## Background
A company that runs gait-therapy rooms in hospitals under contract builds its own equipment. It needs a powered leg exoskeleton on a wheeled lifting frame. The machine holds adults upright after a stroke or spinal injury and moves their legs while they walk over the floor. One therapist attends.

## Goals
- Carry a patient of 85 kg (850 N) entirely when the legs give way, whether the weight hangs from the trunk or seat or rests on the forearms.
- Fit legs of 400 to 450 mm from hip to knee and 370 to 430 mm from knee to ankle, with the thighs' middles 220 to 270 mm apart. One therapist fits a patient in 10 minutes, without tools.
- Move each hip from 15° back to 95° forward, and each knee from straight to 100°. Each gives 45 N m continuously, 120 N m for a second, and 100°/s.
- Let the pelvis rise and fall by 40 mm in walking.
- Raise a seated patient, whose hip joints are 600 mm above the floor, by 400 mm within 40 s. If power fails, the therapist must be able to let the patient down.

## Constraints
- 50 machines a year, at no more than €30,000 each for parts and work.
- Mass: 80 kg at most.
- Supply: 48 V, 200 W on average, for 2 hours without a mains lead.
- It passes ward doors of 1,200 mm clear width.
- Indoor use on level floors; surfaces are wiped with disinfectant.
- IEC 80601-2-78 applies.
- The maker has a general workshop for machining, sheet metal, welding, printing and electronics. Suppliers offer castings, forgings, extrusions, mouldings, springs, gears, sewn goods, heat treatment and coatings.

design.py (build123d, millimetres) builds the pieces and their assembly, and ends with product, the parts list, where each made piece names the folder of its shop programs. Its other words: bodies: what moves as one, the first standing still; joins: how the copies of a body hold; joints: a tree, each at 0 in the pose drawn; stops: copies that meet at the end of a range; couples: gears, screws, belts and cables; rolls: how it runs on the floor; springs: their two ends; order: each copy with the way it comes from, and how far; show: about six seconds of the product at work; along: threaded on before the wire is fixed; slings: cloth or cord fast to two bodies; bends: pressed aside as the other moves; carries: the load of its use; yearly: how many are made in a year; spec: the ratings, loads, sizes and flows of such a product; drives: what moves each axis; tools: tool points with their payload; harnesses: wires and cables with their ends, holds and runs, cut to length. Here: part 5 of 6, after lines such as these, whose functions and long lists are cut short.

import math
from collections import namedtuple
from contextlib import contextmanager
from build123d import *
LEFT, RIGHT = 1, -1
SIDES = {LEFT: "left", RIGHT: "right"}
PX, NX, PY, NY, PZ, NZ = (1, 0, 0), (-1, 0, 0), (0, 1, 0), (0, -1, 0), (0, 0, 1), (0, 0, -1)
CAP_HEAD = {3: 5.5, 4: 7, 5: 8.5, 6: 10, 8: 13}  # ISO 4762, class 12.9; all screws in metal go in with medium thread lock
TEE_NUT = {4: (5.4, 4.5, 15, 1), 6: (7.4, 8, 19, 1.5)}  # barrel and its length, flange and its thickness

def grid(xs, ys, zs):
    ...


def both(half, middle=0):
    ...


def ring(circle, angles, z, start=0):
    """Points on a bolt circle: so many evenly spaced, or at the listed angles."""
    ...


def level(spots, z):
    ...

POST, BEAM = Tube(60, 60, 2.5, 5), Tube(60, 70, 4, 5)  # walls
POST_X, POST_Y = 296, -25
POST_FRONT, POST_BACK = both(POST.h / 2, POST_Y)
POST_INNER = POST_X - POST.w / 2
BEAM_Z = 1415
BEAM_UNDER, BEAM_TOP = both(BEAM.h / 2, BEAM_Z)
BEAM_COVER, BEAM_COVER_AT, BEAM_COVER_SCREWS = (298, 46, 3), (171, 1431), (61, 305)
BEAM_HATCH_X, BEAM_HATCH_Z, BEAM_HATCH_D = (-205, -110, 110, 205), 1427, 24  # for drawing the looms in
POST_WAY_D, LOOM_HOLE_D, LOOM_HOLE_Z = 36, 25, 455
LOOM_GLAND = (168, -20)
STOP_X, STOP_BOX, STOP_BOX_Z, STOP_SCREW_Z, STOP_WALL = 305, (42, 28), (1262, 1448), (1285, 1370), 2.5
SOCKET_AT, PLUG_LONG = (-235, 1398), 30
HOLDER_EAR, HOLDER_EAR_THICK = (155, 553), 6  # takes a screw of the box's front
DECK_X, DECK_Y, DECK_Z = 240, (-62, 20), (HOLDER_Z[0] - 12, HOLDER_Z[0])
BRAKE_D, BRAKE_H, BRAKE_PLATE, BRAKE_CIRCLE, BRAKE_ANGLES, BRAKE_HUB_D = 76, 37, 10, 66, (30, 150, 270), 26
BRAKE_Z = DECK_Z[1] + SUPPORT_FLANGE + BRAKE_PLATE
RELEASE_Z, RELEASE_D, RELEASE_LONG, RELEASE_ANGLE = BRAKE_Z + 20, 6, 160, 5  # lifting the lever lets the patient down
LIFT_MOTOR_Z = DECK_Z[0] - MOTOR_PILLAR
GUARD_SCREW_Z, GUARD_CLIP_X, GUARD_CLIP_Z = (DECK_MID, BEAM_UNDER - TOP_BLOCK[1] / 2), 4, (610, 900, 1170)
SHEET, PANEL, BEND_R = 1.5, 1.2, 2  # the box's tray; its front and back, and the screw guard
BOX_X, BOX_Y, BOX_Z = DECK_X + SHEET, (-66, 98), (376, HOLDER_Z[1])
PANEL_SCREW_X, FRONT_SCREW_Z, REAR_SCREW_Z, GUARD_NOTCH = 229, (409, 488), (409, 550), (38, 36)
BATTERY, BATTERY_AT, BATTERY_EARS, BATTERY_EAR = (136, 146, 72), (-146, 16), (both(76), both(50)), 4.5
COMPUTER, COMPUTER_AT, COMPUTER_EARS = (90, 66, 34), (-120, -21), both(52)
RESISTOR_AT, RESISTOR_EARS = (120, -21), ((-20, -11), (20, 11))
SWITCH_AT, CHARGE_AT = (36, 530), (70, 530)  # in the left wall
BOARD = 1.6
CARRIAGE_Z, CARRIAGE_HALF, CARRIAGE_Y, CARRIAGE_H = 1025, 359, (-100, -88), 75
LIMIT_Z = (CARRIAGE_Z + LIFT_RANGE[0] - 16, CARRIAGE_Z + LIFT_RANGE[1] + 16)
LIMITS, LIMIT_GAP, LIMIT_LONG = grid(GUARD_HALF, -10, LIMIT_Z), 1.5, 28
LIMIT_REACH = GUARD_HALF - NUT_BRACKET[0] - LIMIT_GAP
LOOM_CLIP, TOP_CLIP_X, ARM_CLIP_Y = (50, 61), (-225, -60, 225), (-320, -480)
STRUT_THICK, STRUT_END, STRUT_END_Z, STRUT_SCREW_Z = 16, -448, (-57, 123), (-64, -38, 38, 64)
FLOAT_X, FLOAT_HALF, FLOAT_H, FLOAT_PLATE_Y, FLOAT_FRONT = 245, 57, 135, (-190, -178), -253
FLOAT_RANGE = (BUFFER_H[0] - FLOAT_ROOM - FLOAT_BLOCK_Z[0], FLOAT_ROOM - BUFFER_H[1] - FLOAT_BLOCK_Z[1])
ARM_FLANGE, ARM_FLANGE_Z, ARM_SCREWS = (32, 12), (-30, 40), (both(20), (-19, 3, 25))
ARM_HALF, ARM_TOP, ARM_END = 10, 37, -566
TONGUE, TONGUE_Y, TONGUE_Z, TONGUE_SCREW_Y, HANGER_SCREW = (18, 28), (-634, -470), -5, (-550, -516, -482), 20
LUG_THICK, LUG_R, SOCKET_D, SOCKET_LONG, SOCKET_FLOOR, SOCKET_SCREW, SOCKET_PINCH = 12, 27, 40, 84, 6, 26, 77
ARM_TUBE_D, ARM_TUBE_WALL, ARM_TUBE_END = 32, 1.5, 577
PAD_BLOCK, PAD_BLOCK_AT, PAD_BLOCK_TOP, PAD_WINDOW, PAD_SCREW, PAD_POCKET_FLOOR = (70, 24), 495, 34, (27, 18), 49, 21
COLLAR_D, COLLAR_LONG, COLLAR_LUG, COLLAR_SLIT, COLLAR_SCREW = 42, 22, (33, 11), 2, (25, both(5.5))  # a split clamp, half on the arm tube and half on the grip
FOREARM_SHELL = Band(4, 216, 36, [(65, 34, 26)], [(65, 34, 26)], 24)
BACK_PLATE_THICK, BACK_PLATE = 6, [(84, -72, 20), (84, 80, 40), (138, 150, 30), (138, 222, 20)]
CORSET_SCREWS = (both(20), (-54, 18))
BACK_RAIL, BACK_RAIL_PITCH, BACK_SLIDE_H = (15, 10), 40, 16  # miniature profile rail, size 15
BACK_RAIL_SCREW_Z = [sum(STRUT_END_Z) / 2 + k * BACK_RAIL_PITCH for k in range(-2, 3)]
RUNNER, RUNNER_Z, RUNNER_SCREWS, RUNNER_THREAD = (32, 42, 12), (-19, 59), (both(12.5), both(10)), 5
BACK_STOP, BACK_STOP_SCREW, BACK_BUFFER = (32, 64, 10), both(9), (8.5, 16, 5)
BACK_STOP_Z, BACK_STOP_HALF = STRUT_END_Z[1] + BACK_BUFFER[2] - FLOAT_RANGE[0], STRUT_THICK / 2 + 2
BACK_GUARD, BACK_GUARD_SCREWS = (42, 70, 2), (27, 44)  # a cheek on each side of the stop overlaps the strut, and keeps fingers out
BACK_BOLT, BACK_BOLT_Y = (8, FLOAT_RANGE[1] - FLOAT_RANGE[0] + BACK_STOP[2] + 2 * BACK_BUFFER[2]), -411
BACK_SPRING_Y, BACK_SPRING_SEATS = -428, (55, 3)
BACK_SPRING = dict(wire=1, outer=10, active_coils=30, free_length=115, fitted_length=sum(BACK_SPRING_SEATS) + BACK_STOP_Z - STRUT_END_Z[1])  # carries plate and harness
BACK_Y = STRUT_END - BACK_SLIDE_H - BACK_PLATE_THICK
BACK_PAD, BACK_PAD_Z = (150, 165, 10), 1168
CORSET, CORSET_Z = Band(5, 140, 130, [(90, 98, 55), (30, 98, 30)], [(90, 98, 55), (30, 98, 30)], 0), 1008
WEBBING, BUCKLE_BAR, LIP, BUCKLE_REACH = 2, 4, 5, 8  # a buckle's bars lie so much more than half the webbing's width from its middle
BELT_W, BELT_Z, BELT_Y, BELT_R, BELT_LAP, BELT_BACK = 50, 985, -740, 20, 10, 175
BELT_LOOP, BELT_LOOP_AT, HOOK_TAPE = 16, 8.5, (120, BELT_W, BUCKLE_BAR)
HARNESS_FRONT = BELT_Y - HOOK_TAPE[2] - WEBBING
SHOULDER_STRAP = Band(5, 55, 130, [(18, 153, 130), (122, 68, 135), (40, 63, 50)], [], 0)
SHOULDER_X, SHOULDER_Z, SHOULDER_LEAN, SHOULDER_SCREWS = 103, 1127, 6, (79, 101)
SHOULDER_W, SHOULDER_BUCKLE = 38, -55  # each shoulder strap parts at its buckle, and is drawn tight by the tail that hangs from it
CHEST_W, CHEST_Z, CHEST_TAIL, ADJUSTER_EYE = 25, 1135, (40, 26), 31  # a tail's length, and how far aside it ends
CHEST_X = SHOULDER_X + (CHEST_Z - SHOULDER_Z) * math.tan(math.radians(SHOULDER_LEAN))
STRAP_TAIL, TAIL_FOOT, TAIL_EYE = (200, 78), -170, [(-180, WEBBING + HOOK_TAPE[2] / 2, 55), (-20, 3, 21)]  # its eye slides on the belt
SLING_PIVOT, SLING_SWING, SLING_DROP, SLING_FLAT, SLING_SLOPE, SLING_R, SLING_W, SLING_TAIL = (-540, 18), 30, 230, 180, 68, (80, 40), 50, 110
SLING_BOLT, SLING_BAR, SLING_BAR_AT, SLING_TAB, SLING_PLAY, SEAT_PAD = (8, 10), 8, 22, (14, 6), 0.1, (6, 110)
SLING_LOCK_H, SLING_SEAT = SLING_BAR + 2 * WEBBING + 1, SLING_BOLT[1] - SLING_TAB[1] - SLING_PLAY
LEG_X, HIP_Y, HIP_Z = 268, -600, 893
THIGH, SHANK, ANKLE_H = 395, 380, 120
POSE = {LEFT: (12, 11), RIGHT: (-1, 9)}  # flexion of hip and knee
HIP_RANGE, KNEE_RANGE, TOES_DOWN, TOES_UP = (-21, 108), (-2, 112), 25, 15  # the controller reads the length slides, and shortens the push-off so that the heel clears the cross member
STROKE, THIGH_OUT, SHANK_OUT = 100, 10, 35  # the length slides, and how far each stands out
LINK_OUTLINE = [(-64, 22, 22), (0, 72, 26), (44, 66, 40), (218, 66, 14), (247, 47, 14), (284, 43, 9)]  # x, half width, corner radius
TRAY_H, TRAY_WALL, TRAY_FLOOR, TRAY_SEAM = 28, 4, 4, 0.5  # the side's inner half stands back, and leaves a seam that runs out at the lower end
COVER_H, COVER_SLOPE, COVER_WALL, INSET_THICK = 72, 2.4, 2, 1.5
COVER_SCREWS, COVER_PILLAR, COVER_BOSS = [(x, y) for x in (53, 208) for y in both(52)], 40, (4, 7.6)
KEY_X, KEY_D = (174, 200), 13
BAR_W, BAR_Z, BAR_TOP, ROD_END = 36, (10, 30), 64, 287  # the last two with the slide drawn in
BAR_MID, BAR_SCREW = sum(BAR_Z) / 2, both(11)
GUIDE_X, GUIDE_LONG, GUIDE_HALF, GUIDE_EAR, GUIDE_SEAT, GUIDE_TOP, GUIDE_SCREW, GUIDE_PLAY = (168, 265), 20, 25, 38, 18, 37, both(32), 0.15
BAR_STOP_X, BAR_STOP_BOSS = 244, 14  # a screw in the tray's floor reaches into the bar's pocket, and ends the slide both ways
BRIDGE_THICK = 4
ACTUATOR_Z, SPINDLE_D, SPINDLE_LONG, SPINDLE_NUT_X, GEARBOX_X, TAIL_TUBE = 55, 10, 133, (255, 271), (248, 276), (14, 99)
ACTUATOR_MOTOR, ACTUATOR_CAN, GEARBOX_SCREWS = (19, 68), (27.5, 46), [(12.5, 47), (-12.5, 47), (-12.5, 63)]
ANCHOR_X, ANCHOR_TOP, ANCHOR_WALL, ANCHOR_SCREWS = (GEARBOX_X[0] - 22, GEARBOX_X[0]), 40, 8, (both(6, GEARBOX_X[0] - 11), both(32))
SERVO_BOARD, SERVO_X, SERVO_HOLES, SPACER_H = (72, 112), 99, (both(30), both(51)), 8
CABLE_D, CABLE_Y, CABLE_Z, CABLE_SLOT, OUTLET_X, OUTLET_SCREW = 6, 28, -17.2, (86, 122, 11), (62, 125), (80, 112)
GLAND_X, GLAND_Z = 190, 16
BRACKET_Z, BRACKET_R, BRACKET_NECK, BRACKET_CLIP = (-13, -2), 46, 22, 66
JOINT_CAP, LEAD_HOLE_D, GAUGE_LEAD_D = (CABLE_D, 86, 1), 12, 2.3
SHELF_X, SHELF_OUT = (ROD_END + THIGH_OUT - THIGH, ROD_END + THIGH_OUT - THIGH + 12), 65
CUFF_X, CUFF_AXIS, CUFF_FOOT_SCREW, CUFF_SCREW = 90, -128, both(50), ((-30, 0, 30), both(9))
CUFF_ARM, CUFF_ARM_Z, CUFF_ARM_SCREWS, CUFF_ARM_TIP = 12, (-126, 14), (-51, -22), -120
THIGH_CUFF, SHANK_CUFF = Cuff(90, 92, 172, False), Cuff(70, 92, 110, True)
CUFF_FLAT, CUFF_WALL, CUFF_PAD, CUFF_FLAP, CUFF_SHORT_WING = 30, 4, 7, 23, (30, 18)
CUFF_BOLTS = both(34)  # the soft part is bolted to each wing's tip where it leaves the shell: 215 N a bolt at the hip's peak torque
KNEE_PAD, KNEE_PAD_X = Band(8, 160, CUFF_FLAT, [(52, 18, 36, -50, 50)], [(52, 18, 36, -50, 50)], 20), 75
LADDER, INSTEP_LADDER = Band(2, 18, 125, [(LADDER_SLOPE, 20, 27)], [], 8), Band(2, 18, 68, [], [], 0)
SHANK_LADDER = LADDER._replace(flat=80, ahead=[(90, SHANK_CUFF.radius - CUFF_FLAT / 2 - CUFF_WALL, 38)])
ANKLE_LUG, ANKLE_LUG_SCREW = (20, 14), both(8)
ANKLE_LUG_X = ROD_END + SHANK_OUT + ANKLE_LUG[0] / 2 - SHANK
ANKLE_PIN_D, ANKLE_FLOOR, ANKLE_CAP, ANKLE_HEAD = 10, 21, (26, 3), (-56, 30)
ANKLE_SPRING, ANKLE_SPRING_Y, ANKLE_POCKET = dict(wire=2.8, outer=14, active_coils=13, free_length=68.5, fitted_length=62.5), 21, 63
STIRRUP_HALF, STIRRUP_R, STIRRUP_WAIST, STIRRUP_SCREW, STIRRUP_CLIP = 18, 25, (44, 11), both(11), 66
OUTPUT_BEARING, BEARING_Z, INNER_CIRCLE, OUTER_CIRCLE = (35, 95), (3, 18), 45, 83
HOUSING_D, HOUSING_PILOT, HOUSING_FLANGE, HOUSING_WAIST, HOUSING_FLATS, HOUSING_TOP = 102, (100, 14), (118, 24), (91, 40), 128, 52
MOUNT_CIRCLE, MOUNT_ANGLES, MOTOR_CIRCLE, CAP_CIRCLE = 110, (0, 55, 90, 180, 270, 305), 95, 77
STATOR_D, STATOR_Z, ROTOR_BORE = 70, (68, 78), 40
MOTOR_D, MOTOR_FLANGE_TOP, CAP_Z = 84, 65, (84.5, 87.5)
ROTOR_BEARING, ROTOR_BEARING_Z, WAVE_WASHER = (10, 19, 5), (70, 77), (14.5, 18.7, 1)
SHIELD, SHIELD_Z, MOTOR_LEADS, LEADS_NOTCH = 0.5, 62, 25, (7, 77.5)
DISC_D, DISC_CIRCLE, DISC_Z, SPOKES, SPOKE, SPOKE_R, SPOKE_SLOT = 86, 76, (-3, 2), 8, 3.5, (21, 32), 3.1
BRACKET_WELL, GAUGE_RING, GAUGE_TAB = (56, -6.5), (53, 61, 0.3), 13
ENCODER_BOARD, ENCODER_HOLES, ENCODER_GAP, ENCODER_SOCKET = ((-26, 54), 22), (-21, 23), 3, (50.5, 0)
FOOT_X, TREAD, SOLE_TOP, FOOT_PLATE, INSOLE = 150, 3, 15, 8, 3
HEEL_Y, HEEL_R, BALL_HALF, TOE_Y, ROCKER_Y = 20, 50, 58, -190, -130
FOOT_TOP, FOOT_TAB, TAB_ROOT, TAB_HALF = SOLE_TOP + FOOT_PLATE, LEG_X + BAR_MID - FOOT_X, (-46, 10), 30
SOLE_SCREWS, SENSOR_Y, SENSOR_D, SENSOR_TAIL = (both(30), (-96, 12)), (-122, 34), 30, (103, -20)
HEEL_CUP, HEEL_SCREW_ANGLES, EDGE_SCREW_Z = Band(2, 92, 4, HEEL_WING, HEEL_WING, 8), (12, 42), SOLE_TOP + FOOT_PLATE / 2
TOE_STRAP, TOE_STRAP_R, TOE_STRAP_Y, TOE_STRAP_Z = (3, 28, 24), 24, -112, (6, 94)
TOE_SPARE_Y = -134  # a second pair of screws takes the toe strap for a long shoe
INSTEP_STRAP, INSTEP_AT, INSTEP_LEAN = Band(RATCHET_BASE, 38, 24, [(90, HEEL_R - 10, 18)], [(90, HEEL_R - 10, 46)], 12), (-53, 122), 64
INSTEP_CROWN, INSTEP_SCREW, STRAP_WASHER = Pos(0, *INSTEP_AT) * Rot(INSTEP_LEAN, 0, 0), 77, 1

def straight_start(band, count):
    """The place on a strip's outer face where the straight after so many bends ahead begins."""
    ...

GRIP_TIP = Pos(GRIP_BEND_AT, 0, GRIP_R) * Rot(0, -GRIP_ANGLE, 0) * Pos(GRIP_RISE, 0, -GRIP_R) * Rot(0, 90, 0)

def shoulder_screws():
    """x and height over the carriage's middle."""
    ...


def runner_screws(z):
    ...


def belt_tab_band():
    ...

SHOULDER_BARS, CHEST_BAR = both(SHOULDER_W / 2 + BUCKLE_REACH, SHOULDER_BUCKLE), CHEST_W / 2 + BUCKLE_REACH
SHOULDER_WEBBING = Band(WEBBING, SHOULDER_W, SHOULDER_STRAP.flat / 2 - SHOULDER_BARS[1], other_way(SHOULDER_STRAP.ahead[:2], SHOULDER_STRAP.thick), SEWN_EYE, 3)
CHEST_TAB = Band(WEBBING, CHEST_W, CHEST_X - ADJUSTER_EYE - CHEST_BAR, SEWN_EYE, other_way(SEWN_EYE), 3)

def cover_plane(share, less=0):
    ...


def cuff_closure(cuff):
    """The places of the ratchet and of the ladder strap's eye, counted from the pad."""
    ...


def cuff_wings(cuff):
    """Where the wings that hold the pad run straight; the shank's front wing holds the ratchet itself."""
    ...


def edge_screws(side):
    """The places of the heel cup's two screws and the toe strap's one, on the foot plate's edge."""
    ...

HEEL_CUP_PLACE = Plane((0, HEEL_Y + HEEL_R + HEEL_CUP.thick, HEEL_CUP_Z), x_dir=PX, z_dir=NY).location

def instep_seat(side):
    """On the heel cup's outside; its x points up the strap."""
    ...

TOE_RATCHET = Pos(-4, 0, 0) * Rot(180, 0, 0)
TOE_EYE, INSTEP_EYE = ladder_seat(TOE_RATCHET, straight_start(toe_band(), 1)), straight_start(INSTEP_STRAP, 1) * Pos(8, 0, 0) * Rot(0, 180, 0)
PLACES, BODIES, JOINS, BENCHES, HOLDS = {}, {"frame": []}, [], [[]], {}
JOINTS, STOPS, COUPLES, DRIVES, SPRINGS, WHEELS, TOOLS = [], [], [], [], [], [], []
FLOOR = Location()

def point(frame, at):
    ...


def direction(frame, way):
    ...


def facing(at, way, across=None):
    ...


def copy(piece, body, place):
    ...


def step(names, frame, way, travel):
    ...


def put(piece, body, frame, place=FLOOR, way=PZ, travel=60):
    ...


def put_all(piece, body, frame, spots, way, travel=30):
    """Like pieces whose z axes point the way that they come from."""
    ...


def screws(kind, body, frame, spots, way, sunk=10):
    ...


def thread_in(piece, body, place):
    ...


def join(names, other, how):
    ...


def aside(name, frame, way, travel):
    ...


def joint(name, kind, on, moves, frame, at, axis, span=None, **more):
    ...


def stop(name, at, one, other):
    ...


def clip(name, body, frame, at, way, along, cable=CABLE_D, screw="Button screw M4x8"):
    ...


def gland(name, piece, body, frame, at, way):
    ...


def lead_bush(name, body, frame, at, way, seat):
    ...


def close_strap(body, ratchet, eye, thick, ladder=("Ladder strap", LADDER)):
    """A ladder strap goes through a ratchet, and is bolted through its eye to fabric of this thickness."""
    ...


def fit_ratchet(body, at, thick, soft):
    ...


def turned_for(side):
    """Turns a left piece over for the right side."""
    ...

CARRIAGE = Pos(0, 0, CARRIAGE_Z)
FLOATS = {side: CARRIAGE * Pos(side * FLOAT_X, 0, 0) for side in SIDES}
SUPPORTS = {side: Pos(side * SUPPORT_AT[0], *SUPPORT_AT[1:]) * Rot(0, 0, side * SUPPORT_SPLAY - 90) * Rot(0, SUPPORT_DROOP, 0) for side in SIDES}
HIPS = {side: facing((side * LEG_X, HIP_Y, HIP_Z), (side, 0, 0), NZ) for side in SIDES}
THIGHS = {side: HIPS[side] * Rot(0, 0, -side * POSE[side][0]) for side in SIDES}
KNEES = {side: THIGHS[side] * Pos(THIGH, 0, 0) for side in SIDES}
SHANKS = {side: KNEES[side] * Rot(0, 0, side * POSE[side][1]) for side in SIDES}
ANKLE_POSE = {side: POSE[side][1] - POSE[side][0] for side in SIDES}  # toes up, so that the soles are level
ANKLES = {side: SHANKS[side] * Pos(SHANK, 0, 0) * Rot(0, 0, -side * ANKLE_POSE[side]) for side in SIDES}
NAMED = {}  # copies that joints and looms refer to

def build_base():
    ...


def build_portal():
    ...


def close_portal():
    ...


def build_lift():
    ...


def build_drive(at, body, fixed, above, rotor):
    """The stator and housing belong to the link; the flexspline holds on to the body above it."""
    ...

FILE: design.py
def build_link(side, at, link, fixed, above, axis, out, speed):
    hand = SIDES[side]
    body, slide, rotor, name = f"{hand} {link}", f"{hand} {link} slide", f"{hand} {axis} rotor", f"{hand} {axis}"
    NAMED[body, "tray"] = put(f"Link tray {hand}" if link == "thigh" else f"Shank tray {hand}", body, at)
    with aside(f"{body} drive", at, PZ, 50):
        motor, gear = build_drive(at, body, fixed, above, rotor)
    screws("Cap screw M4x12", body, at, ring(MOUNT_CIRCLE, MOUNT_ANGLES, HOUSING_FLANGE[1]), PZ, 80)
    put_all("Encoder spacer", body, at, grid(ENCODER_HOLES, 0, CAP_Z[1]), PZ)
    top = CAP_Z[1] + ENCODER_GAP + BOARD
    NAMED[body, "encoder"] = put("Encoder board", body, at, Pos(0, 0, top) * Rot(180, 0, 0))
    screws("Button screw M3x10", body, at, grid(ENCODER_HOLES, 0, top), PZ)
    NAMED[body, "outlet"] = put("Cable outlet", body, at, way=NZ)
    screws("Button screw M3x8", body, at, grid(OUTLET_SCREW, 0, -3), NZ)
    flexing = -side if axis == "hip" else side
    lead_bush((body, "outlet"), body, at, (OUTLET_X[0], flexing * CABLE_Y, CABLE_Z), NX, NAMED[body, "outlet"])
    put(f"{link.capitalize()} cuff bracket", body, at, Pos(CUFF_X, 0, 0), NZ)
    screws("Cap screw M5x16", body, at, grid(CUFF_X, CUFF_FOOT_SCREW, TRAY_FLOOR), PZ)
    gland((body, "gland"), "Cable gland M12" if link == "thigh" else "Sensor gland M12", body, at, (GLAND_X, side * LINK_OUTLINE[3][1], GLAND_Z), (0, side, 0))
    for x in GUIDE_X:
        put("Slide guide", body, at, Pos(x, 0, 0))
        put("Guide bridge", body, at, Pos(x, 0, GUIDE_TOP))
        screws("Cap screw M5x35", body, at, grid(x, GUIDE_SCREW, GUIDE_TOP + BRIDGE_THICK), PZ)
    put("Actuator anchor", body, at)
    screws("Cap screw M4x30", body, at, grid(*ANCHOR_SCREWS, ANCHOR_TOP), PZ)
    actuator = step([copy("Length actuator case", body, at), copy("Length actuator rod", slide, at * Pos(ROD_END + out, 0, ACTUATOR_Z))], at, PX, 140)
    screws("Cap screw M4x16", body, at, [(ANCHOR_X[1] - ANCHOR_WALL, *spot) for spot in GEARBOX_SCREWS], NX, 50)
    board = at * Pos(SERVO_X, 0, TRAY_H + SPACER_H)
    put_all("Board spacer", body, board, grid(*SERVO_HOLES, -SPACER_H), PZ)
    NAMED[body, "board"], NAMED[body, "actuator"] = put("Servo board", body, board), actuator[0]
    screws("Button screw M3x16", body, board, grid(*SERVO_HOLES, BOARD), PZ)
    posed, span = (POSE[side][0], HIP_RANGE) if axis == "hip" else (POSE[side][1], KNEE_RANGE)
    NAMED[name, "range"] = [a - posed for a in span]
    joint(name, "hinge", above, body, at, (0, 0, sum(BEARING_Z) / 2), (0, 0, flexing), NAMED[name, "range"])
    joint(rotor, "hinge", body, rotor, at, (0, 0, ROTOR_BEARING_Z[1]), (0, 0, flexing))
    joint(f"{body} length", "slide", body, slide, at, (GUIDE_X[1], 0, BAR_MID), PX, (-out, STROKE - out))
    COUPLES.append({"follows": rotor, "drive": name, "ratio": 100, "between": gear, "unit": True})
    DRIVES.append({"joint": name, "by": motor, "rated": 50, "peak": 147, "speed": speed, "brake": False})  # 0.75 and 2.1 N m, 100 to 1, 70%
    # A slide moves only while its key is held. Its bridge gives 1 A outward but 0.27 A inward, so that the gap at the link's end closes with 140 N at most.
    DRIVES.append({"joint": f"{body} length", "by": actuator, "rated": 1000, "peak": 1200, "speed": 1.6, "brake": True})  # the brake is its self-locking lead screw, which holds 2500 N


def build_joint_plate(piece, body, at):
    held = put(piece, body, at)
    join(put("Felt ring", body, at, Pos(0, 0, BRACKET_Z[1])), held, "glue")
    return held


def close_joint(name, link, body, at, bracket):
    screws("Cap screw M5x10", body, at, ring(DISC_CIRCLE, 8, BRACKET_Z[0] + 5), NZ)
    cap = join(put_all("Joint cap", body, at, [(0, 0, BRACKET_Z[0])], NZ, 10), bracket, "glue")[0]  # self-adhesive
    lead_bush((link, "cap"), body, at, (0, 0, BRACKET_Z[0] - JOINT_CAP[2]), NZ, cap)
    for angle in NAMED[name, "range"]:
        stop(name, angle, bracket, NAMED[link, "tray"])


def retain_bar(link, at, bar, out):
    screw = screws("Button screw M6x16", link, at, [(BAR_STOP_X, 0, 0)], NZ)[0]
    for travel in (-out, STROKE - out):
        stop(f"{link} length", travel, bar, screw)


def foot_frame(side):
    _, y, z = ANKLES[side].position
    return Pos(side * FOOT_X, y, z - ANKLE_H)

def build_foot(side):
    body, at, ankle = f"{SIDES[side]} foot", foot_frame(side), ANKLES[side] * Pos(0, 0, BAR_MID)
    sole = put("Sole", body, at)
    join(put("Tread", body, at, way=NZ), sole, "glue")
    deck = put("Foot plate", body, at, Pos(0, 0, SOLE_TOP + FOOT_PLATE / 2) * turned_for(side))
    screws("Tapping screw 2.9x16", body, at, grid(*SOLE_SCREWS, FOOT_TOP), PZ)
    sensors = [copy("Sole sensor", body, at * Pos(0, y, FOOT_TOP)) for y in SENSOR_Y]
    NAMED[side, "sensor"] = copy("Sole sensor tail", body, at * Pos(0, 0, FOOT_TOP + 0.5) * turned_for(side))
    join(step([*sensors, NAMED[side, "sensor"]], at, PZ, 20), deck, "glue")
    join(put("Insole", body, at, Pos(0, 0, FOOT_TOP + INSOLE / 2) * turned_for(side)), deck, "glue")
    put("Heel cup", body, at, HEEL_CUP_PLACE, PY, 100)
    toe, instep = at * facing((0, TOE_STRAP_Y, TOE_STRAP_Z[1]), NZ, (side, 0, 0)), at * INSTEP_CROWN * facing((0, 0, 0), NZ, (-side, 0, 0))
    with aside(f"{body} toe strap", at, PZ, 100):
        put("Toe strap", body, toe)
        fit_ratchet(body, toe * TOE_RATCHET, TOE_STRAP[0], True)
        close_strap(body, toe * TOE_RATCHET, toe * TOE_EYE, TOE_STRAP[0])
    for end in SIDES:
        heel, ball = edge_screws(end)
        for seat in heel:
            screws("Button screw M4x12", body, at * seat.location, [(0, 0, HEEL_CUP.thick)], PZ)
        screws("Button screw M4x12", body, at, [(end * BALL_HALF, TOE_SPARE_Y, EDGE_SCREW_Z)], (end, 0, 0))
        put_all("Strap washer", body, at * ball.location, [(0, 0, TOE_STRAP[0])], PZ)
        screws("Button screw M4x12", body, at * ball.location, [(0, 0, TOE_STRAP[0] + STRAP_WASHER)], PZ)
    inner, outer = at * instep_seat(-side), at * instep_seat(side)
    fit_ratchet(body, inner, HEEL_CUP.thick, False)
    put("Instep strap", body, instep, way=NZ)
    put_all("Tee nut M4", body, outer, [(0, 0, INSTEP_STRAP.thick)], PZ, 10)
    screws("Button screw M4x6", body, outer, [(0, 0, -HEEL_CUP.thick)], NZ)
    close_strap(body, inner, instep * INSTEP_EYE, INSTEP_STRAP.thick, ("Instep ladder strap", INSTEP_LADDER))
    put("Stirrup", body, ankle, way=NX)
    screws("Button screw M8x25", body, at, grid(side * FOOT_TAB, STIRRUP_SCREW, SOLE_TOP), NZ)
    clip((side, "stirrup"), body, ankle, (STIRRUP_CLIP, 0, -STIRRUP_WAIST[1]), NZ, (-side, 1, 0), 4)
    TOOLS.append({"on": deck, "at": point(at, (0, 0, FOOT_TOP)), "payload_kg": 5.2})  # the shank and foot of a patient of 85 kg


def build_leg(side):
    hand, hip, thigh, knee, shank, ankle = SIDES[side], HIPS[side], THIGHS[side], KNEES[side], SHANKS[side], ANKLES[side] * Pos(0, 0, BAR_MID)
    floating, upper, lower, foot = (f"{hand} {part}" for part in ("float", "thigh slide", "shank slide", "foot"))
    pivot = shank * Pos(SHANK, 0, BAR_MID)
    build_link(side, thigh, "thigh", hip, floating, "hip", THIGH_OUT, 120)
    with aside(f"{hand} hanger", hip, NZ, 110):
        hanger = build_joint_plate("Hip hanger", floating, hip)
    close_joint(f"{hand} hip", f"{hand} thigh", floating, hip, hanger)
    clip((side, "hanger"), floating, hip, (-BRACKET_CLIP, 0, BRACKET_Z[0]), NZ, (-side, 0, 0))
    with aside(f"{hand} knee bracket", knee, PX, 240):
        bracket = build_joint_plate("Knee bracket", upper, knee)
        bar = put("Thigh bar", upper, knee, Pos(SHELF_X[0], 0, BAR_MID), NX)
        screws("Cap screw M6x20", upper, knee, grid(SHELF_X[1] - 6.2, BAR_SCREW, BAR_MID), PX)
    retain_bar(f"{hand} thigh", thigh, bar, THIGH_OUT)
    screws("Cap screw M6x16", upper, knee, [(SHELF_X[1] - 6.2, 0, ACTUATOR_Z)], PX)
    for end in SIDES:
        screws("Set screw M3x16", upper, knee, [(SHELF_X[1] - 3.5, end * (CAP_HEAD[6] / 2 + 16), ACTUATOR_Z)], (0, end, 0))
    with aside(f"{hand} shank", shank, PZ, 110):
        build_link(side, shank, "shank", knee, upper, "knee", SHANK_OUT, 150)
    close_joint(f"{hand} knee", f"{hand} shank", upper, knee, bracket)
    clip((side, "knee"), upper, knee, (-BRACKET_CLIP, 0, BRACKET_Z[0]), NZ, (side, -1, 0))
    thick = BAR_MID - BAR_Z[0]
    with aside(f"{hand} shank bar", shank, PX, 240):
        bar = put("Shank bar", lower, pivot, Rot(0 if side == LEFT else 180, 0, 0))
        for end in (-1, 1):
            join(put_all("Small bush", lower, pivot, [(0, 0, end * thick)], (0, 0, end)), bar, "press")
        put("Ankle lug", lower, shank, Pos(SHANK + ANKLE_LUG_X, 0, 0))
        screws("Cap screw M5x30", lower, pivot, grid(ANKLE_LUG_X, ANKLE_LUG_SCREW, -thick), NZ)
    retain_bar(f"{hand} shank", shank, bar, SHANK_OUT)
    screws("Cap screw M6x25", lower, shank, [(SHANK + ANKLE_LUG_X + ANKLE_LUG[0] / 2 - 6.2, 0, ACTUATOR_Z)], PX)
    seat, y, tilt = ANKLE_FLOOR - ANKLE_POCKET, side * ANKLE_SPRING_Y, math.radians(-side * ANKLE_POSE[side])
    spring = put_all("Ankle spring", lower, pivot, [(seat, y, 0)], PX, 60)[0]
    floor = min((ANKLE_FLOOR - edge * math.sin(tilt)) / math.cos(tilt) for edge in both(ANKLE_SPRING["outer"] / 2, y))
    SPRINGS.append({"copy": spring, "from": [lower, point(pivot, (seat, y, 0))], "to": [foot, point(pivot, (floor, y, 0))]})
    with aside(f"{hand} foot", ankle, PX, 60):
        build_foot(side)
    put("Ankle pin", foot, ankle)
    put_all("Ankle cap", foot, ankle, [(0, 0, -STIRRUP_HALF)], NZ, 10)
    screws("Button screw M5x12", foot, ankle, [(0, 0, -STIRRUP_HALF - ANKLE_CAP[1])], NZ)
    span = (-TOES_DOWN - ANKLE_POSE[side], TOES_UP - ANKLE_POSE[side])
    joint(f"{hand} ankle", "hinge", lower, foot, ankle, (0, 0, 0), (0, 0, -side), span, after={"lift": 90})
    for at in span:
        stop(f"{hand} ankle", at, f"Stirrup-{len(PLACES['Stirrup'])}", bar)


def build_hip(side):
    body, at, inward = f"{SIDES[side]} float", FLOATS[side], (-side, 0, 0)
    put("Hip arm", body, at, Pos(0, FLOAT_FRONT, 0), NY)
    screws("Cap screw M6x20", body, at, grid(ARM_SCREWS[0], FLOAT_FRONT - ARM_FLANGE[1], ARM_SCREWS[1]), NY)
    put("Hip tongue", body, at, Pos(side * (ARM_HALF + TONGUE[0] / 2), HIP_Y, TONGUE_Z) * turned_for(side), (side, 0, 0))
    screws("Cap screw M8x25", body, at, grid(side * (ARM_HALF + TONGUE[0] - 8), TONGUE_SCREW_Y, TONGUE_Z), (side, 0, 0))
    for y in ARM_CLIP_Y:
        clip((side, "arm", y), body, at, (0, y, ARM_TOP), PZ, (0, side * (1 if y == ARM_CLIP_Y[1] else -1), 0))
    with aside(f"{SIDES[side]} leg", at, NY, 80):
        build_leg(side)
    screws("Cap screw M6x20", body, at, grid(side * (ARM_HALF + 6), both(HANGER_SCREW, HIP_Y), TONGUE_Z), inward)


def close_link(side, at, link):
    body, roof, bosses = f"{SIDES[side]} {link}", at * cover_plane(1), level(COVER_SCREWS, TRAY_H + COVER_PILLAR)
    with aside(f"{body} cover", at, PZ, 72):
        cover = put("Link cover", body, at)
        join(put_all("Threaded insert", body, at, bosses, NZ, 10), cover, "press")  # melted in by its knurl
        put_all("Cover pillar", body, at, bosses, NZ, 10)
        NAMED[body, "keypad"] = join(put("Length keypad", body, roof, way=NZ, travel=20), cover, "glue")
        for piece in ("Cover inset", "Hub disc"):
            join(put(piece, body, roof, Pos(0, 0, -INSET_THICK)), cover, "glue")
    screws("Cap screw M3x20", body, at, level(COVER_SCREWS, 14), NZ, 70)


def build_cuff(side, at, link, cuff):
    body, title, reach = f"{SIDES[side]} {link}", link.capitalize(), CUFF_AXIS + cuff.radius
    seat = at * facing((cuff.middle, 0, reach), NZ, (0, side, 0))
    ratchet, eye = (seat * Pos(0, 0, CUFF_WALL) * place for place in cuff_closure(cuff))
    shell = put(f"{title} cuff shell", body, seat, travel=20)
    screws("Button screw M5x12", body, seat, grid(*CUFF_SCREW[::-1], CUFF_WALL), PZ)
    if cuff.stiff_front:
        arm = at * facing((CUFF_X, 0, 0), (-side, 0, 0), (0, -side, 0))
        put("Shank cuff arm", body, arm, way=PX)
        screws("Cap screw M5x35", body, arm, grid(cuff.radius + CUFF_ARM, CUFF_ARM_SCREWS, 0), PX)
        screws("Button screw M5x12", body, arm, [(cuff.radius - CUFF_WALL, CUFF_ARM_TIP, 0)], NX)
        fit_ratchet(body, ratchet, CUFF_WALL, False)
    pad = join(put(f"{title} cuff pad", body, seat, Pos(0, 0, CUFF_WALL), (0, -side, 0), cuff.high + 10), shell, "glue")  # on self-adhesive hook-and-loop tape
    for wing in cuff_wings(cuff):
        put_all("Tee nut M6", body, seat * wing, grid(0, CUFF_BOLTS, CUFF_WALL + CUFF_PAD - TEE_NUT[6][3]), PZ, 15)  # drawn flush into the padding
        screws("Button screw M6x10", body, seat * wing, grid(0, CUFF_BOLTS, 0), NZ)
    if cuff.stiff_front:
        front = facing((KNEE_PAD_X, side * (CUFF_WALL + CUFF_PAD - cuff.radius), CUFF_AXIS), (0, side, 0), PZ)
        join(put("Knee pad", body, at * front, travel=20), pad, "glue")  # likewise on hook-and-loop tape
    else:
        fit_ratchet(body, ratchet, CUFF_PAD, True)
    close_strap(body, ratchet, eye, CUFF_PAD, ("Shank ladder strap", SHANK_LADDER) if cuff.stiff_front else ("Ladder strap", LADDER))


def build_arm_support(side):
    body, at = f"{SIDES[side]} slider", SUPPORTS[side]
    arm = put("Arm tube", body, at, way=PX, travel=100)
    screws("Button screw M6x40", body, at, [(SOCKET_SCREW, side * SOCKET_D / 2, 0)], (0, side, 0))
    screws("Cap screw M6x10", body, at, [(SOCKET_PINCH, 0, -ARM_TUBE_D / 2 - 10)], NZ)
    pad = at * Pos(PAD_BLOCK_AT, 0, 0)
    put("Pad block", body, pad, way=PX, travel=180)
    screws("Set screw M6x10", body, pad, [(-PAD_SCREW, 0, -PAD_BLOCK[1])], NZ)
    screws("Set screw M6x8", body, pad, [(PAD_SCREW, 0, -ARM_TUBE_D / 2 - 8)], NZ)
    for end in SIDES:
        screws("Set screw M4x8", body, pad, grid(both(PAD_SCREW), end * PAD_BLOCK[1], 0), (0, end, 0))
    shell = put("Forearm shell", body, pad, Pos(0, 0, PAD_BLOCK_TOP) * Rot(0, 0, 90))
    screws("Button screw M5x12", body, pad, grid(both(PAD_SCREW), 0, PAD_BLOCK_TOP + FOREARM_SHELL.thick), PZ)
    join(put("Forearm cushion", body, pad, Pos(0, 0, PAD_BLOCK_TOP + FOREARM_SHELL.thick) * Rot(0, 0, 90)), shell, "glue")  # on self-adhesive hook-and-loop tape
    clamp, (x, (rear, front)) = at * Pos(ARM_TUBE_END, 0, 0) * Rot(0, 90, 0), COLLAR_SCREW
    collar = join(put("Grip collar", body, clamp), arm, "clamp")
    screws("Cap screw M5x20", body, clamp, [(x, COLLAR_LUG[1], rear)], PY)
    with aside(f"{SIDES[side]} grip", at, PX, 130):
        tube = put("Grip tube", body, at)
        BENCHES[-1].append({"put": [join(copy("Grip sleeve", body, at), tube, "glue")], "along": tube})
        join(put("Grip cap", body, at * GRIP_TIP), tube, "glue")
    put("Clamping lever", body, clamp, facing((x, -COLLAR_LUG[1], front), NY, PZ), NY, 30)
    join(collar, tube, "clamp")


def build_sling():
    swing = CARRIAGE * Pos(0, *SLING_PIVOT) * Rot(SLING_SWING, 0, 0)
    for side, hand in SIDES.items():
        at = swing * facing((side * (FLOAT_X - ARM_HALF - SLING_LOCK_H), 0, 0), (side, 0, 0), NZ)
        put("Sling lock", f"{hand} float", at, way=NZ, travel=20)
        put_all("Sling bolt", f"{hand} float", at, [(0, 0, SLING_LOCK_H - SLING_TAB[1] - SLING_PLAY)], NZ, 35)
    sling = thread_in("Seat sling", "left float", swing * Pos(0, 0, -SLING_DROP))
    join(put("Seat pad", "left float", swing, Pos(0, 0, WEBBING - SLING_DROP)), sling, "glue")  # on self-adhesive hook-and-loop tape, so that it comes off for washing


def build_vest(body, forward):
    """Corset, belt, shoulder straps and chest strap; they open at the loop and at three buckles."""
    at, tab = forward(0, BACK_Y, CORSET_Z), belt_tab_band()
    corset = put("Corset", body, at)
    wing = at * Pos(0, BELT_Z - CORSET_Z, 0) * Rot(0, 0, 180) * straight_start(CORSET, 2) * Rot(180, 0, 0)
    loop = put("Belt loop", body, wing, Pos(tab.flat + BELT_LOOP / 2, 0, WEBBING + BUCKLE_BAR / 2))
    tab = thread_in("Belt tab", body, wing * Pos(tab.flat / 2, 0, 0))
    tape = put("Hook tape", body, forward(0, BELT_Y, BELT_Z))
    belt = thread_in("Belt", body, facing((0, BELT_Y, BELT_Z), PY, PX))
    join(join([tab, belt], corset, "sew"), loop, "linked")
    join(tape, belt, "sew")
    chest = forward(0, HARNESS_FRONT - BUCKLE_BAR, CHEST_Z)
    clasp = put("Buckle 25", body, chest)
    for side, hand in SIDES.items():
        at, turn = forward(side * SHOULDER_X, HARNESS_FRONT, SHOULDER_Z, side * SHOULDER_LEAN) * Rot(0, 0, 90), Rot(0, 0, 90 - 90 * side)
        strap = put("Shoulder strap", body, at, Rot(180, 0, 0), PX)
        buckle = put("Buckle 38", body, at, Pos(SHOULDER_BUCKLE, 0, 0) * Rot(0, 0, 180))
        adjuster = put("Strap adjuster", body, forward(side * CHEST_X, HARNESS_FRONT, CHEST_Z), turn)
        webbing = join(thread_in("Shoulder webbing", body, at * Pos(SHOULDER_BARS[1] + SHOULDER_WEBBING.flat / 2, 0, 0)), strap, "sew")
        tail = thread_in(f"Strap tail {hand}", body, at * Pos((TAIL_FOOT + SHOULDER_BARS[0]) / 2, 0, 0))
        across = thread_in("Chest strap" if side == LEFT else "Chest tab", body, chest * turn * Pos(CHEST_BAR + CHEST_TAB.flat / 2, 0, 0) * Rot(0, 0, 180))
        join(join(buckle, webbing, "sew"), tail, "tie")
        join(join(adjuster, across, "sew"), webbing, "tie")
        join(clasp, across, "tie" if side == LEFT else "sew")


def build_harness():
    body, forward = "back", lambda x, y, z, lean=0: Pos(x, y, z) * Rot(0, lean, 0) * facing((0, 0, 0), NY, PX)
    rail, top, seat = CARRIAGE * Pos(0, STRUT_END, 0), STRUT_END_Z[1], STRUT_END_Z[1] - BACK_SPRING_SEATS[0]
    _, *runners = step([copy("Back rail", "carriage", rail), *[copy("Back runner", body, rail * Pos(0, 0, z)) for z in RUNNER_Z]], rail, NY, 30)
    for heights in (BACK_RAIL_SCREW_Z[::2], BACK_RAIL_SCREW_Z[1::2]):
        screws("Cap screw M3x12", "carriage", rail, grid(0, 4.5 - BACK_RAIL[1], heights), NY)
    BENCHES[-1][-1]["aside"] = {runner: [0, 0, -16] for runner in runners}
    spring = put("Back spring", "carriage", CARRIAGE, Pos(0, BACK_SPRING_Y, seat), travel=70)
    SPRINGS.append({"copy": spring, "from": ["carriage", point(CARRIAGE, (0, BACK_SPRING_Y, seat))], "to": [body, point(CARRIAGE, (0, BACK_SPRING_Y, seat + BACK_SPRING["fitted_length"]))]})
    lower = join(put("Back buffer", "carriage", CARRIAGE, Pos(0, BACK_BOLT_Y, top)), "Back strut-1", "glue")
    with aside("back plate", FLOOR, PZ, 200):
        back = put("Back plate", body, forward(0, BACK_Y + BACK_PLATE_THICK, CARRIAGE_Z))
        lug = put("Back stop", body, CARRIAGE, Pos(0, BACK_Y + BACK_PLATE_THICK, BACK_STOP_Z), PY)
        screws("Button screw M5x20", body, CARRIAGE, grid(BACK_STOP_SCREW, BACK_Y, BACK_STOP_Z + BACK_STOP[2] / 2), NY)
        root = CARRIAGE * Pos(0, BACK_Y + BACK_PLATE_THICK, BACK_STOP_Z)
        for side in SIDES:
            put("Back guard", body, root, facing((side * (BACK_STOP_HALF + BACK_GUARD[2] / 2), 0, 0), PX, PY), (side, 0, 0), 20)
            screws("Button screw M3x8", body, root, grid(side * (BACK_STOP_HALF + BACK_GUARD[2]), BACK_GUARD_SCREWS, BACK_STOP[2] / 2), (side, 0, 0))
    screws("Button screw M3x10", body, forward(0, BACK_Y, CARRIAGE_Z), runner_screws(0), PZ)
    head = CARRIAGE * Pos(0, BACK_BOLT_Y, top + BACK_BOLT[1])
    with aside("back bolt", head, PZ, 90):
        bolt = put("Back bolt", "carriage", head)
        upper = join(put("Back buffer", "carriage", head, Pos(0, 0, -BACK_BUFFER[2]), NZ, 90), bolt, "glue")
    joint("back slide", "slide", "carriage", body, rail, (0, -BACK_RAIL[1] / 2, sum(RUNNER_Z) / 2), PZ, FLOAT_RANGE)
    for at, other in zip(FLOAT_RANGE, (lower, upper)):
        stop("back slide", at, lug, other)
    join(put("Back pad", body, forward(0, BACK_Y, BACK_PAD_Z)), back, "glue")  # on self-adhesive hook-and-loop tape
    with aside("harness", FLOOR, NY, 30):
        build_vest(body, forward)
    spots = level(shoulder_screws(), SHOULDER_STRAP.thick) + grid(*CORSET_SCREWS, CORSET.thick)
    put_all("Tee nut M6", body, forward(0, BACK_Y, CARRIAGE_Z), spots, PZ, 15)
    screws("Button screw M6x10", body, forward(0, BACK_Y, CARRIAGE_Z), level(spots, -BACK_PLATE_THICK), NZ)


build_base()
build_portal()
build_lift()
for side in SIDES:
    build_hip(side)
LAST_OPEN = BENCHES[0][-1]["put"][0]  # the looms are laid after this step, before the covers
close_portal()
for side in SIDES:
    for links, link, cuff in ((THIGHS, "thigh", THIGH_CUFF), (SHANKS, "shank", SHANK_CUFF)):
        close_link(side, links[side], link)
        build_cuff(side, links[side], link, cuff)
    put("Beam cover", "frame", facing((side * BEAM_COVER_AT[0], POST_FRONT, BEAM_COVER_AT[1]), NY, (side, 0, 0)))
    screws("Button screw M4x8", "frame", FLOOR, grid([side * x for x in BEAM_COVER_SCREWS], POST_FRONT - BEAM_COVER[2], BEAM_COVER_AT[1]), NY)
for panel, y, heights, way in (("Box front", BOX_Y[0] - PANEL, FRONT_SCREW_Z, NY), ("Box back", BOX_Y[1] + PANEL, REAR_SCREW_Z, PY)):
    put(panel, "frame", FLOOR, way=way, travel=140)
    screws("Button screw M4x6", "frame", FLOOR, grid(both(PANEL_SCREW_X), y, heights), way)
screws("Button screw M4x8", "frame", FLOOR, grid(both(HOLDER_EAR[0]), BOX_Y[0] - PANEL, HOLDER_EAR[1]), NY)
put_all("Release knob", "brake lever", FLOOR, [(0, POST_Y + RELEASE_LONG - 9, RELEASE_Z)], PY)
thread_in("Pendant cord", "frame", FLOOR)
join(["Pendant plug-1", "Pendant-1"], "Pendant cord-1", "glue")  # sold as one, with moulded strain reliefs
build_sling()
build_harness()
for side in SIDES:
    build_arm_support(side)


# Rails
#   PACK, VBAT  48 V from the battery through a 15 A fuse; 4 A on average, 13 A at most
#   VLOGIC      48 V, 2 A fuse, through the main switch to the main board's converter
#   VMOT        48 V behind DC relays K1 and K2 in series, filled first through K3 and 22 ohm; 7.5 A fuses lead on to VLEFT and VRIGHT, 4 A a leg
#   +12V        main board's converter, 3 A: computer, gate drivers, and through 1 A (VAUX) pendant, stops and limit switches
#   +12V, +3V3  each servo board makes its own from VMOT: length actuator 1 A; controller, encoders and sensors 0.1 A
# Drivers and inputs
#   hip and knee motors (5 A, 14 A for a second)  three-phase bridge, servo board J3, "motor"; they have no brakes
#   joint and rotor encoders                      SPI, servo board J4, "encoder"
#   torque gauges                                 INA333, servo board J8, "torque"
#   length actuators and their keys               DRV8871, servo board J5 and J6, "actuator" and "keys"
#   sole sensors                                  dividers, shank's servo board J7, "sole"
#   servo boards                                  CAN, main board J4 and J5, "legs", then "knee"
#   lift motor (2.2 A, 3.3 A) and its encoder     H-bridge with shunt and 4 A fuse, main board J6, "lift motor"; limit switches on J10, "limits"
#   lift brake (0.23 A)                           from VMOT through 0.5 A, main board J11, "lift brake"
#   brake resistor                                chopper with 1.25 A fuse, main board J7, "brake resistor"
#   stop buttons                                  two channels, each through both buttons to one relay's coil, J9, "beam"

HARNESSES, MAIN, TOP_RUNS = [], "Main board-1", dict(zip(TOP_CLIP_X, (166, 140, 186)))
CAN = (("CANH", "yellow", 0.05), ("CANL", "green", 0.05))


def socket(board, ref, **more):
    return {"board": board, "ref": ref, **more}


def terminal(on, by, frame, at, out, row, **more):
    return {"on": on, "by": by, "at": point(frame, at), "out": direction(frame, out), "row": direction(frame, row), **more}


def pin_to_pin(one, other, size, *rows, first=1):
    """Each row is (net, colour, amps), in the order of the pins; at the one end they begin with first."""
    return [[net, f"{one}.{first + k}", f"{other}.{k + 1}", f"{size} {colour}", amps] for k, (net, colour, amps) in enumerate(rows)]


def pair(one, other, cores):
    return {"kind": "2x0.14 twisted pair robot cable", "d": 2.2, "from": one, "to": other, "cores": cores}


def can_pair(one, other, first=3):
    return pair(one, other, [[net, str(first + k), str(3 + k), colour, amps] for k, (net, colour, amps) in enumerate(CAN)])


def cable(kind, d, one, other, *rows, first=1):
    """Each row is a core's (net, colour, amps), pin to pin."""
    return {"kind": kind, "d": d, "from": one, "to": other, "cores": [[net, str(first + k), str(k + 1), colour, amps] for k, (net, colour, amps) in enumerate(rows)]}


def harness(name, ends, runs, wires, holds=None, cables=()):
    HARNESSES.append({"name": name, "after": LAST_OPEN, "ends": ends, "holds": holds or {}, "runs": runs, "wires": wires, "cables": list(cables)})


def lead(name, board, unit, length, way, size, *rows):
    harness(name, {"board": board, "unit": unit}, [["board", length, *way, "unit"]], pin_to_pin("board", "unit", size, *rows))


def jacketed_lead(name, board, unit, length, way, kind, d, *rows):
    harness(name, {"board": board, "unit": unit}, [["board", length, *way, "unit"]], [], cables=[cable(kind, d, "board", "unit", *rows)])

def wire_box():
    top, (x, y) = DECK_Z[1], BATTERY_AT
    harness("battery", {"board": socket(MAIN, "J1"), "unit": terminal("Battery-1", "lead", Pos(x, y, BOX_Z[0]), (BATTERY[0] / 2, 12, 64), PX, PY, pitch=4)}, [["board", 112, "deck", 124, "unit"]],
            pin_to_pin("board", "unit", "AWG14 silicone", ("GND", "black", 13), ("PACK", "red", 13)), {"deck": HOLDS["deck"]})
    lead("main switch", socket(MAIN, "J2"), terminal("Main switch-1", "spade 4.8", FLOOR, (BOX_X - 18, *SWITCH_AT), NX, PY, pitch=8), 150, [[196, 42, 500]],
         "AWG22", ("SWITCH", "red", 1), ("VLOGIC", "orange", 1))
    lead("charger", socket(MAIN, "J3"), terminal("Charging socket-1", "solder", FLOOR, (BOX_X - 10, *CHARGE_AT), NX, PY, pitch=4), 145, [[204, 68, 505]],
         "AWG20", ("CHARGER", "red", 2), ("GND", "black", 2), ("CHARGING", "white", 0.01))
    lead("brake resistor", socket(MAIN, "J7"), terminal("Brake resistor-1", "lead", Pos(*RESISTOR_AT, top), (25, 0, 9), PX, PY, pitch=4), 145, [[164, 15, 455], [166, -18, 495]],
         "AWG20 silicone", ("DUMP", "white", 1), ("BRAKE", "white", 1))
    lead("lift brake", socket(MAIN, "J11"), terminal("Lift brake-1", "lead", Pos(0, POST_Y, BRAKE_Z), (BRAKE_D / 2, 0, 6), PX, PY, pitch=2), 195, [[72, 24, 450], [66, 28, 508], [58, -12, 533]],
         "AWG24", ("VHOLD", "red", 0.23), ("HOLD", "blue", 0.23))
    harness("lift motor", {"board": socket(MAIN, "J6"), "unit": terminal("Lift motor-1", "lead", Pos(0, POST_Y, LIFT_MOTOR_Z), (14, 44, 0), PZ, PY, pitch=2)}, [["board", 135, [70, 8, 450], [35, 19, 462], "unit"]],
            [[net, f"board.{k}", f"unit.{k}", *wire] for k, (net, *wire) in enumerate((("LIFT_A", "AWG18 red", 2.2), ("+3V3", "AWG26 orange", 0.02), ("LIFT_B", "AWG18 black", 2.2),
                                                                                     ("HALL_A", "AWG26 yellow", 0.01), ("GND", "AWG26 blue", 0.02), ("HALL_B", "AWG26 green", 0.01)), 1)])
    jacketed_lead("computer", socket(MAIN, "J8"), terminal("Computer-1", "pluggable 3.81 4", Pos(*COMPUTER_AT, top), (20, COMPUTER[1] / 2, 14), PY, PX),
                  305, [[70, 45, 480], [0, 70, 500], [-80, 60, 514]], "2x2x0.25 control cable", 4.2, ("+12V", "red", 0.7), ("GND", "black", 0.7), *CAN)
    switches = {name: terminal(f"Limit switch-{k}", "lead", Pos(at), (LIMIT_LONG - LIMIT_REACH, 0, 0), PX, PY, pitch=1.5) for k, (name, at) in enumerate(zip(("low", "high"), LIMITS), 1)}
    harness("limits", {"board": socket(MAIN, "J10"), **switches},
            [{"via": ["board", 248, [80, 66, 490], [16, 30, 555], "clip0"], "cover": "ties"}, ["clip0", 25, "fork", 141, [24, 32, LIMIT_Z[0] + 20], [78, 12, LIMIT_Z[0] + 10], "low"],
             {"via": ["fork", 266, "clip1", 272, "clip2", 146, [30, 32, LIMIT_Z[1] - 38], [78, 12, LIMIT_Z[1] - 12], "high"], "cover": "grey spiral"}],
            [], {**{f"clip{k}": HOLDS["guard", z] for k, z in enumerate(GUARD_CLIP_Z)}, "fork": {"at": [*HOLDS["guard", GUARD_CLIP_Z[0]]["at"][:2], GUARD_CLIP_Z[0] + 25], "along": PZ}},
            [cable("3x0.08 sensor cable", 2, "board", name, ("VAUX", "brown", 0.02), ("GND", "blue", 0.02), (net, "black", 0.01), first=first)
             for name, net, first in (("low", "LOWEST", 1), ("high", "HIGHEST", 4))])


def up_the_post(y):
    """From the box through both grommets, and up the left post."""
    lane = POST_Y + 3 * (y - POST_Y)
    return [[BOX_X, y, LOOM_HOLE_Z], [POST_INNER + 4, y, LOOM_HOLE_Z], *([POST_X + 4, lane, z] for z in range(LOOM_HOLE_Z + 45, BEAM_Z - 60, 210))]


def wire_beam():
    y, (x, z) = POST_Y - 5, SOCKET_AT
    buttons = {hand: terminal(f"Stop button-{k}", "solder", FLOOR, (side * STOP_X, POST_BACK, BEAM_Z), NY, PX, pitch=2.5) for k, (side, hand) in enumerate(SIDES.items(), 1)}
    chains = [pair(one, other, [[net.format(k + 1), str(start + 2 * k), str(end + 2 * k), colour, 0.12] for k, colour in enumerate(("brown", "violet"))])
              for net, one, start, other, end in (("VAUX", "near", 5, "left", 1), ("LINK_{}", "left", 2, "right", 1), ("STOP_{}", "right", 2, "near", 6))]
    lying = [[at, y, BEAM_UNDER + BEAM.wall + 4] for at in (BEAM_HATCH_X[2], 0, BEAM_HATCH_X[1])]  # post and beam are its duct
    feed = (("VAUX", "red", 0.2), ("GND", "black", 0.2), *CAN)
    trunk = cable("4x2x0.14 control cable", 5.5, "board", "near", *feed, *[(net, colour, 0.12) for net, colour in (("VAUX", "brown"), ("STOP_1", "white"), ("VAUX", "violet"), ("STOP_2", "grey"))])
    near = {"by": "strip", "at": [POST_X + 4, y - 4, BEAM_Z - 40], "along": PZ}
    harness("beam", {"board": socket(MAIN, "J9", fitted_in_place=True), "near": near, "pendant": terminal("Pendant socket-1", "solder", FLOOR, (x, POST_FRONT + 10, z), PY, PX, pitch=2), **buttons},
            [["board", 1035, *up_the_post(y), "near"], ["near", 90, "left"], {"via": ["near", 545, [POST_INNER, y, BEAM_Z], *lying, "far"], "cover": "braid"},
             ["far", 85, "pendant"], ["far", 145, [-POST_INNER, POST_Y, BEAM_Z], "right"]], [],
            {"far": {"at": [x + 40, POST_Y + 5, BEAM_Z - 10], "along": PX}}, [trunk, cable("2x2x0.14 twisted pairs", 3.4, "near", "pendant", *feed), *chains])


def into_link(at, edge):
    """From the outlet on that side of a link, through the tray's floor and round the servo board's end."""
    return [point(at, (x, edge * y, z)) for x, y, z in ((100, CABLE_Y, -6), (122, CABLE_Y + 2, 12), (149, 34, 36), (143, 35, 74))]


def outlet(body, at, edge):
    return {"by": NAMED[body, "outlet"], "at": point(at, (OUTLET_X[0] + 4, edge * CABLE_Y, CABLE_Z)), "along": direction(at, PX)}


def bus_socket(body, edge):
    return socket(NAMED[body, "board"], "J1" if edge > 0 else "J2", fitted_in_place=True, keyed="both sockets are in parallel, so either serves")


def bus_wires(one, other, net, amps, first=1):
    return pin_to_pin(one, other, "AWG18 silicone", (net, "brown", amps), ("GND", "black", amps), first=first)


def on_float(side, *spots):
    return [point(FLOATS[side], (side * x, y, z)) for x, y, z in spots]


def arm_plug(side, out, mate):
    """A leg unplugs on its hip arm, between the two clips."""
    return {"by": "Mini-Fit 2x2", "body": f"{SIDES[side]} float", "at": on_float(side, (0, sum(ARM_CLIP_Y) / 2, ARM_TOP + 7))[0], "out": list(out), "row": list(PX), "mates": mate, "fitted_in_place": True}


def wire_legs():
    """One cable serves both legs as far as the carriage, where its jacket ends."""
    y = POST_Y + 4
    holds, wires, pairs, cores = {name: HOLDS[name] for name in ("beam", "carriage")}, [], [], []
    ends = {"join": {"by": "strip", "at": [BOX_X - 14, y, LOOM_HOLE_Z], "along": PX},
            "fork": {"by": "strip", "body": "carriage", "at": point(CARRIAGE, (LOOM_CLIP[0] + 10, CARRIAGE_Y[1] + 5, CARRIAGE_H + 6)), "along": PZ}}
    runs = [["join", 1160, *up_the_post(y), [POST_INNER, y, BEAM_Z], [LOOM_GLAND[0] + 30, y, BEAM_Z + 8], "beam", 870, [LOOM_GLAND[0], LOOM_GLAND[1], 900], [114, -52, 825], [60, -78, 900], "carriage", 20, "fork"]]
    for (side, hand), ref in zip(SIDES.items(), ("J4", "J5")):
        tops = [x for x in TOP_CLIP_X[::side] if x * side > 0]
        ends |= {f"{hand}_box": socket(MAIN, ref, fitted_in_place=True, keyed="marked L and R; swapped, they do no harm"), hand: arm_plug(side, PY, f"{hand} hip.plug")}
        holds |= {**{f"top{x}": HOLDS["top", x] for x in tops}, f"{hand}_arm": HOLDS[side, "arm", ARM_CLIP_Y[0]]}
        way = on_float(side, (60, -130, 100), (72, -190, 112), (56, -266, 92))
        runs += [[f"{hand}_box", 60, "join"], {"via": ["fork", *[each for x in tops for each in (TOP_RUNS[x], f"top{x}")], 340, *way, f"{hand}_arm", 73, hand], "cover": "spiral"}]
        supply, first = f"V{hand.upper()}", len(cores) + 1
        wires += bus_wires("join", f"{hand}_box", supply, 4, first) + bus_wires("fork", hand, supply, 4, first)
        pairs += [can_pair(strip_end, plug, first + 2) for strip_end, plug in (("join", f"{hand}_box"), ("fork", hand))]
        cores += [(supply, "brown", 4), ("GND", "black", 4), *[(net, f"{colour} 0.14 mm2", amps) for net, colour, amps in CAN]]
    harness("legs", ends, runs, wires, holds, [cable("4x0.75 + 2x2x0.14 robot cable", 8, "join", "fork", *cores), *pairs])


def wire_hip(side):
    hand, body, at = SIDES[side], f"{SIDES[side]} thigh", THIGHS[side]
    down = on_float(side, (-2, -540, 47), (-2, -584, 25), (1, -590, -25))
    harness(f"{hand} hip", {"plug": arm_plug(side, NY, f"legs.{hand}"), "thigh": bus_socket(body, side)},
            [{"via": ["plug", 73, "arm", 215, *down, "hanger", 148, point(HIPS[side], (0, side * 42, CABLE_Z - 4)), "outlet"], "cover": "spiral"}, ["outlet", 175, *into_link(at, side), "thigh"]],
            bus_wires("plug", "thigh", f"V{hand.upper()}>VMOT", 4), {"arm": HOLDS[side, "arm", ARM_CLIP_Y[1]], "hanger": HOLDS[side, "hanger"], "outlet": outlet(body, at, side)}, [can_pair("plug", "thigh")])


def wire_knee(side):
    hand, thigh, shank = SIDES[side], THIGHS[side], SHANKS[side]
    by = lambda *spots: [point(thigh, (x, side * y, z)) for x, y, z in spots]
    harness(f"{hand} knee", {"thigh": bus_socket(f"{hand} thigh", -side), "shank": bus_socket(f"{hand} shank", -side)},
            [["thigh", 195, *by((142, -22, 80), (152, 14, 79), (178, 42, 66), (GLAND_X, 40, 30)), "gland"],
             {"via": ["gland", 275, *by((222, 118, 8), (280, 80, -16)), "knee", 165, "outlet"], "cover": "spiral"}, ["outlet", 170, *into_link(shank, -side), "shank"]],
            bus_wires("thigh", "shank", "VMOT", 3), {"gland": HOLDS[f"{hand} thigh", "gland"], "knee": HOLDS[side, "knee"], "outlet": outlet(f"{hand} shank", shank, -side)}, [can_pair("thigh", "shank")])


def wire_sole(side):
    body = f"{SIDES[side]} shank"
    by = lambda *spots: [point(SHANKS[side], (x, side * y, z)) for x, y, z in spots]
    tail = terminal(NAMED[side, "sensor"], "lead", foot_frame(side), (side * (SENSOR_TAIL[0] - 3), SENSOR_TAIL[1], FOOT_TOP + 1), PZ, PY, pitch=1.2)
    harness(f"{SIDES[side]} sole", {"board": socket(NAMED[body, "board"], "J7", fitted_in_place=True), "unit": tail},
            [["board", 180, *by((132, 22, 78), (160, 40, 74), (184, 43, 56), (GLAND_X, 42, 26)), "gland"], {"via": ["gland", 372, *by((230, 100, 14), (330, 75, 4), (405, 45, 2)), "stirrup", 48, "unit"], "cover": "sleeve"}],
            [], {"gland": HOLDS[body, "gland"], "stirrup": HOLDS[side, "stirrup"]},
            [cable("4x0.08 robot cable", 3, "board", "unit", ("+3V3", "red", 0.01), ("HEEL", "white", 0.01), ("+3V3", "orange", 0.01), ("TOE", "grey", 0.01))])


def wire_gauge(body, at, fixed, edge):
    """The lead leaves the joint on its axis, and enters the link by the outlet's free channel."""
    tab = terminal(NAMED[body, "gauge"], "lead", fixed, (-GAUGE_TAB, 0, DISC_Z[0] + 0.4), PX, PY, pitch=1)
    holds = {"cap": HOLDS[body, "cap"], "outlet": HOLDS[body, "outlet"]}
    way = [*into_link(at, edge)[:2], *[point(at, spot) for spot in ((142, edge * 40, 34), (134, edge * 48, 58), (100, edge * 20 - 15, 64))]]
    harness(f"{body} torque", {"board": socket(NAMED[body, "board"], "J8", fitted_in_place=True), "unit": tab},
            [["unit", 20, "cap"], {"via": ["cap", 80, point(at, (18, edge * 9, CABLE_Z - 7)), "outlet"], "cover": "sleeve"}, {"via": ["outlet", 228 + 15 * edge, *way, "board"], "cover": "twisted"}],
            pin_to_pin("board", "unit", "AWG30 flex", ("+3V3", "red", 0.01), ("GAUGE_P", "green", 0.01), ("GAUGE_N", "white", 0.01), ("GND", "black", 0.01)), holds)


def wire_link(body, at):
    board, by = NAMED[body, "board"], lambda *spots: [point(at, spot) for spot in spots]
    lead(f"{body} motor", socket(board, "J3", fitted_in_place=True), terminal(NAMED[body, "winding"], "lead", at * Rot(0, 0, MOTOR_LEADS), (33, 0, STATOR_Z[1] + 2.5), PX, PY, pitch=1.8), 65, by((58, 25, 79)),
         "AWG18 PTFE", ("U", "red", 5), ("V", "yellow", 5), ("W", "black", 5))
    jacketed_lead(f"{body} encoder", socket(board, "J4"), socket(NAMED[body, "encoder"], "J1"), 55, [], "7x0.08 cable", 2.8, ("+3V3", "red", 0.04), ("GND", "black", 0.04),
                  *[(net, "white", 0.01) for net in ("SCK", "MISO", "MOSI", "CS_JOINT", "CS_ROTOR")])
    jacketed_lead(f"{body} actuator", socket(board, "J5"), terminal(NAMED[body, "actuator"], "lead", at, (GEARBOX_X[0], -12, ACTUATOR_Z + 19), NX, PY, pitch=1.2), 140, by((200, -14, 70), (150, -11, 70)),
                  "5x0.14 cable", 3, ("LENGTH_A", "red", 1), ("LENGTH_B", "black", 1), ("+3V3", "orange", 0.01), ("LENGTH", "violet", 0.01), ("GND", "blue", 0.01))
    jacketed_lead(f"{body} keys", socket(board, "J6"), terminal(NAMED[body, "keypad"], "JST PH 3", at * cover_plane(1), (KEY_X[0] - 11, 0, -COVER_WALL - 2.6), NX, PY), 110, by((98, 0, 70)),
                  "3x0.08 cable", 2, ("LONGER", "white", 0.01), ("SHORTER", "grey", 0.01), ("GND", "black", 0.01))


wire_box()
wire_beam()
wire_legs()
for side, hand in SIDES.items():
    wire_link(f"{hand} thigh", THIGHS[side])
    wire_link(f"{hand} shank", SHANKS[side])
    wire_gauge(f"{hand} thigh", THIGHS[side], HIPS[side], -side)
    wire_gauge(f"{hand} shank", SHANKS[side], KNEES[side], side)
    wire_hip(side)
    wire_knee(side)
    wire_sole(side)


# ---- What each piece is

WHITE, GREY, SOFT_BLACK = "#e6e7e5 paint", "#85888a paint", "#17181a plastic"
AL, AL_HARD, AL_SHEET, STEEL, STAINLESS = "aluminium 6061-T6", "aluminium 7075-T6", "aluminium 5052-H32", "structural steel S355", "stainless steel 304"
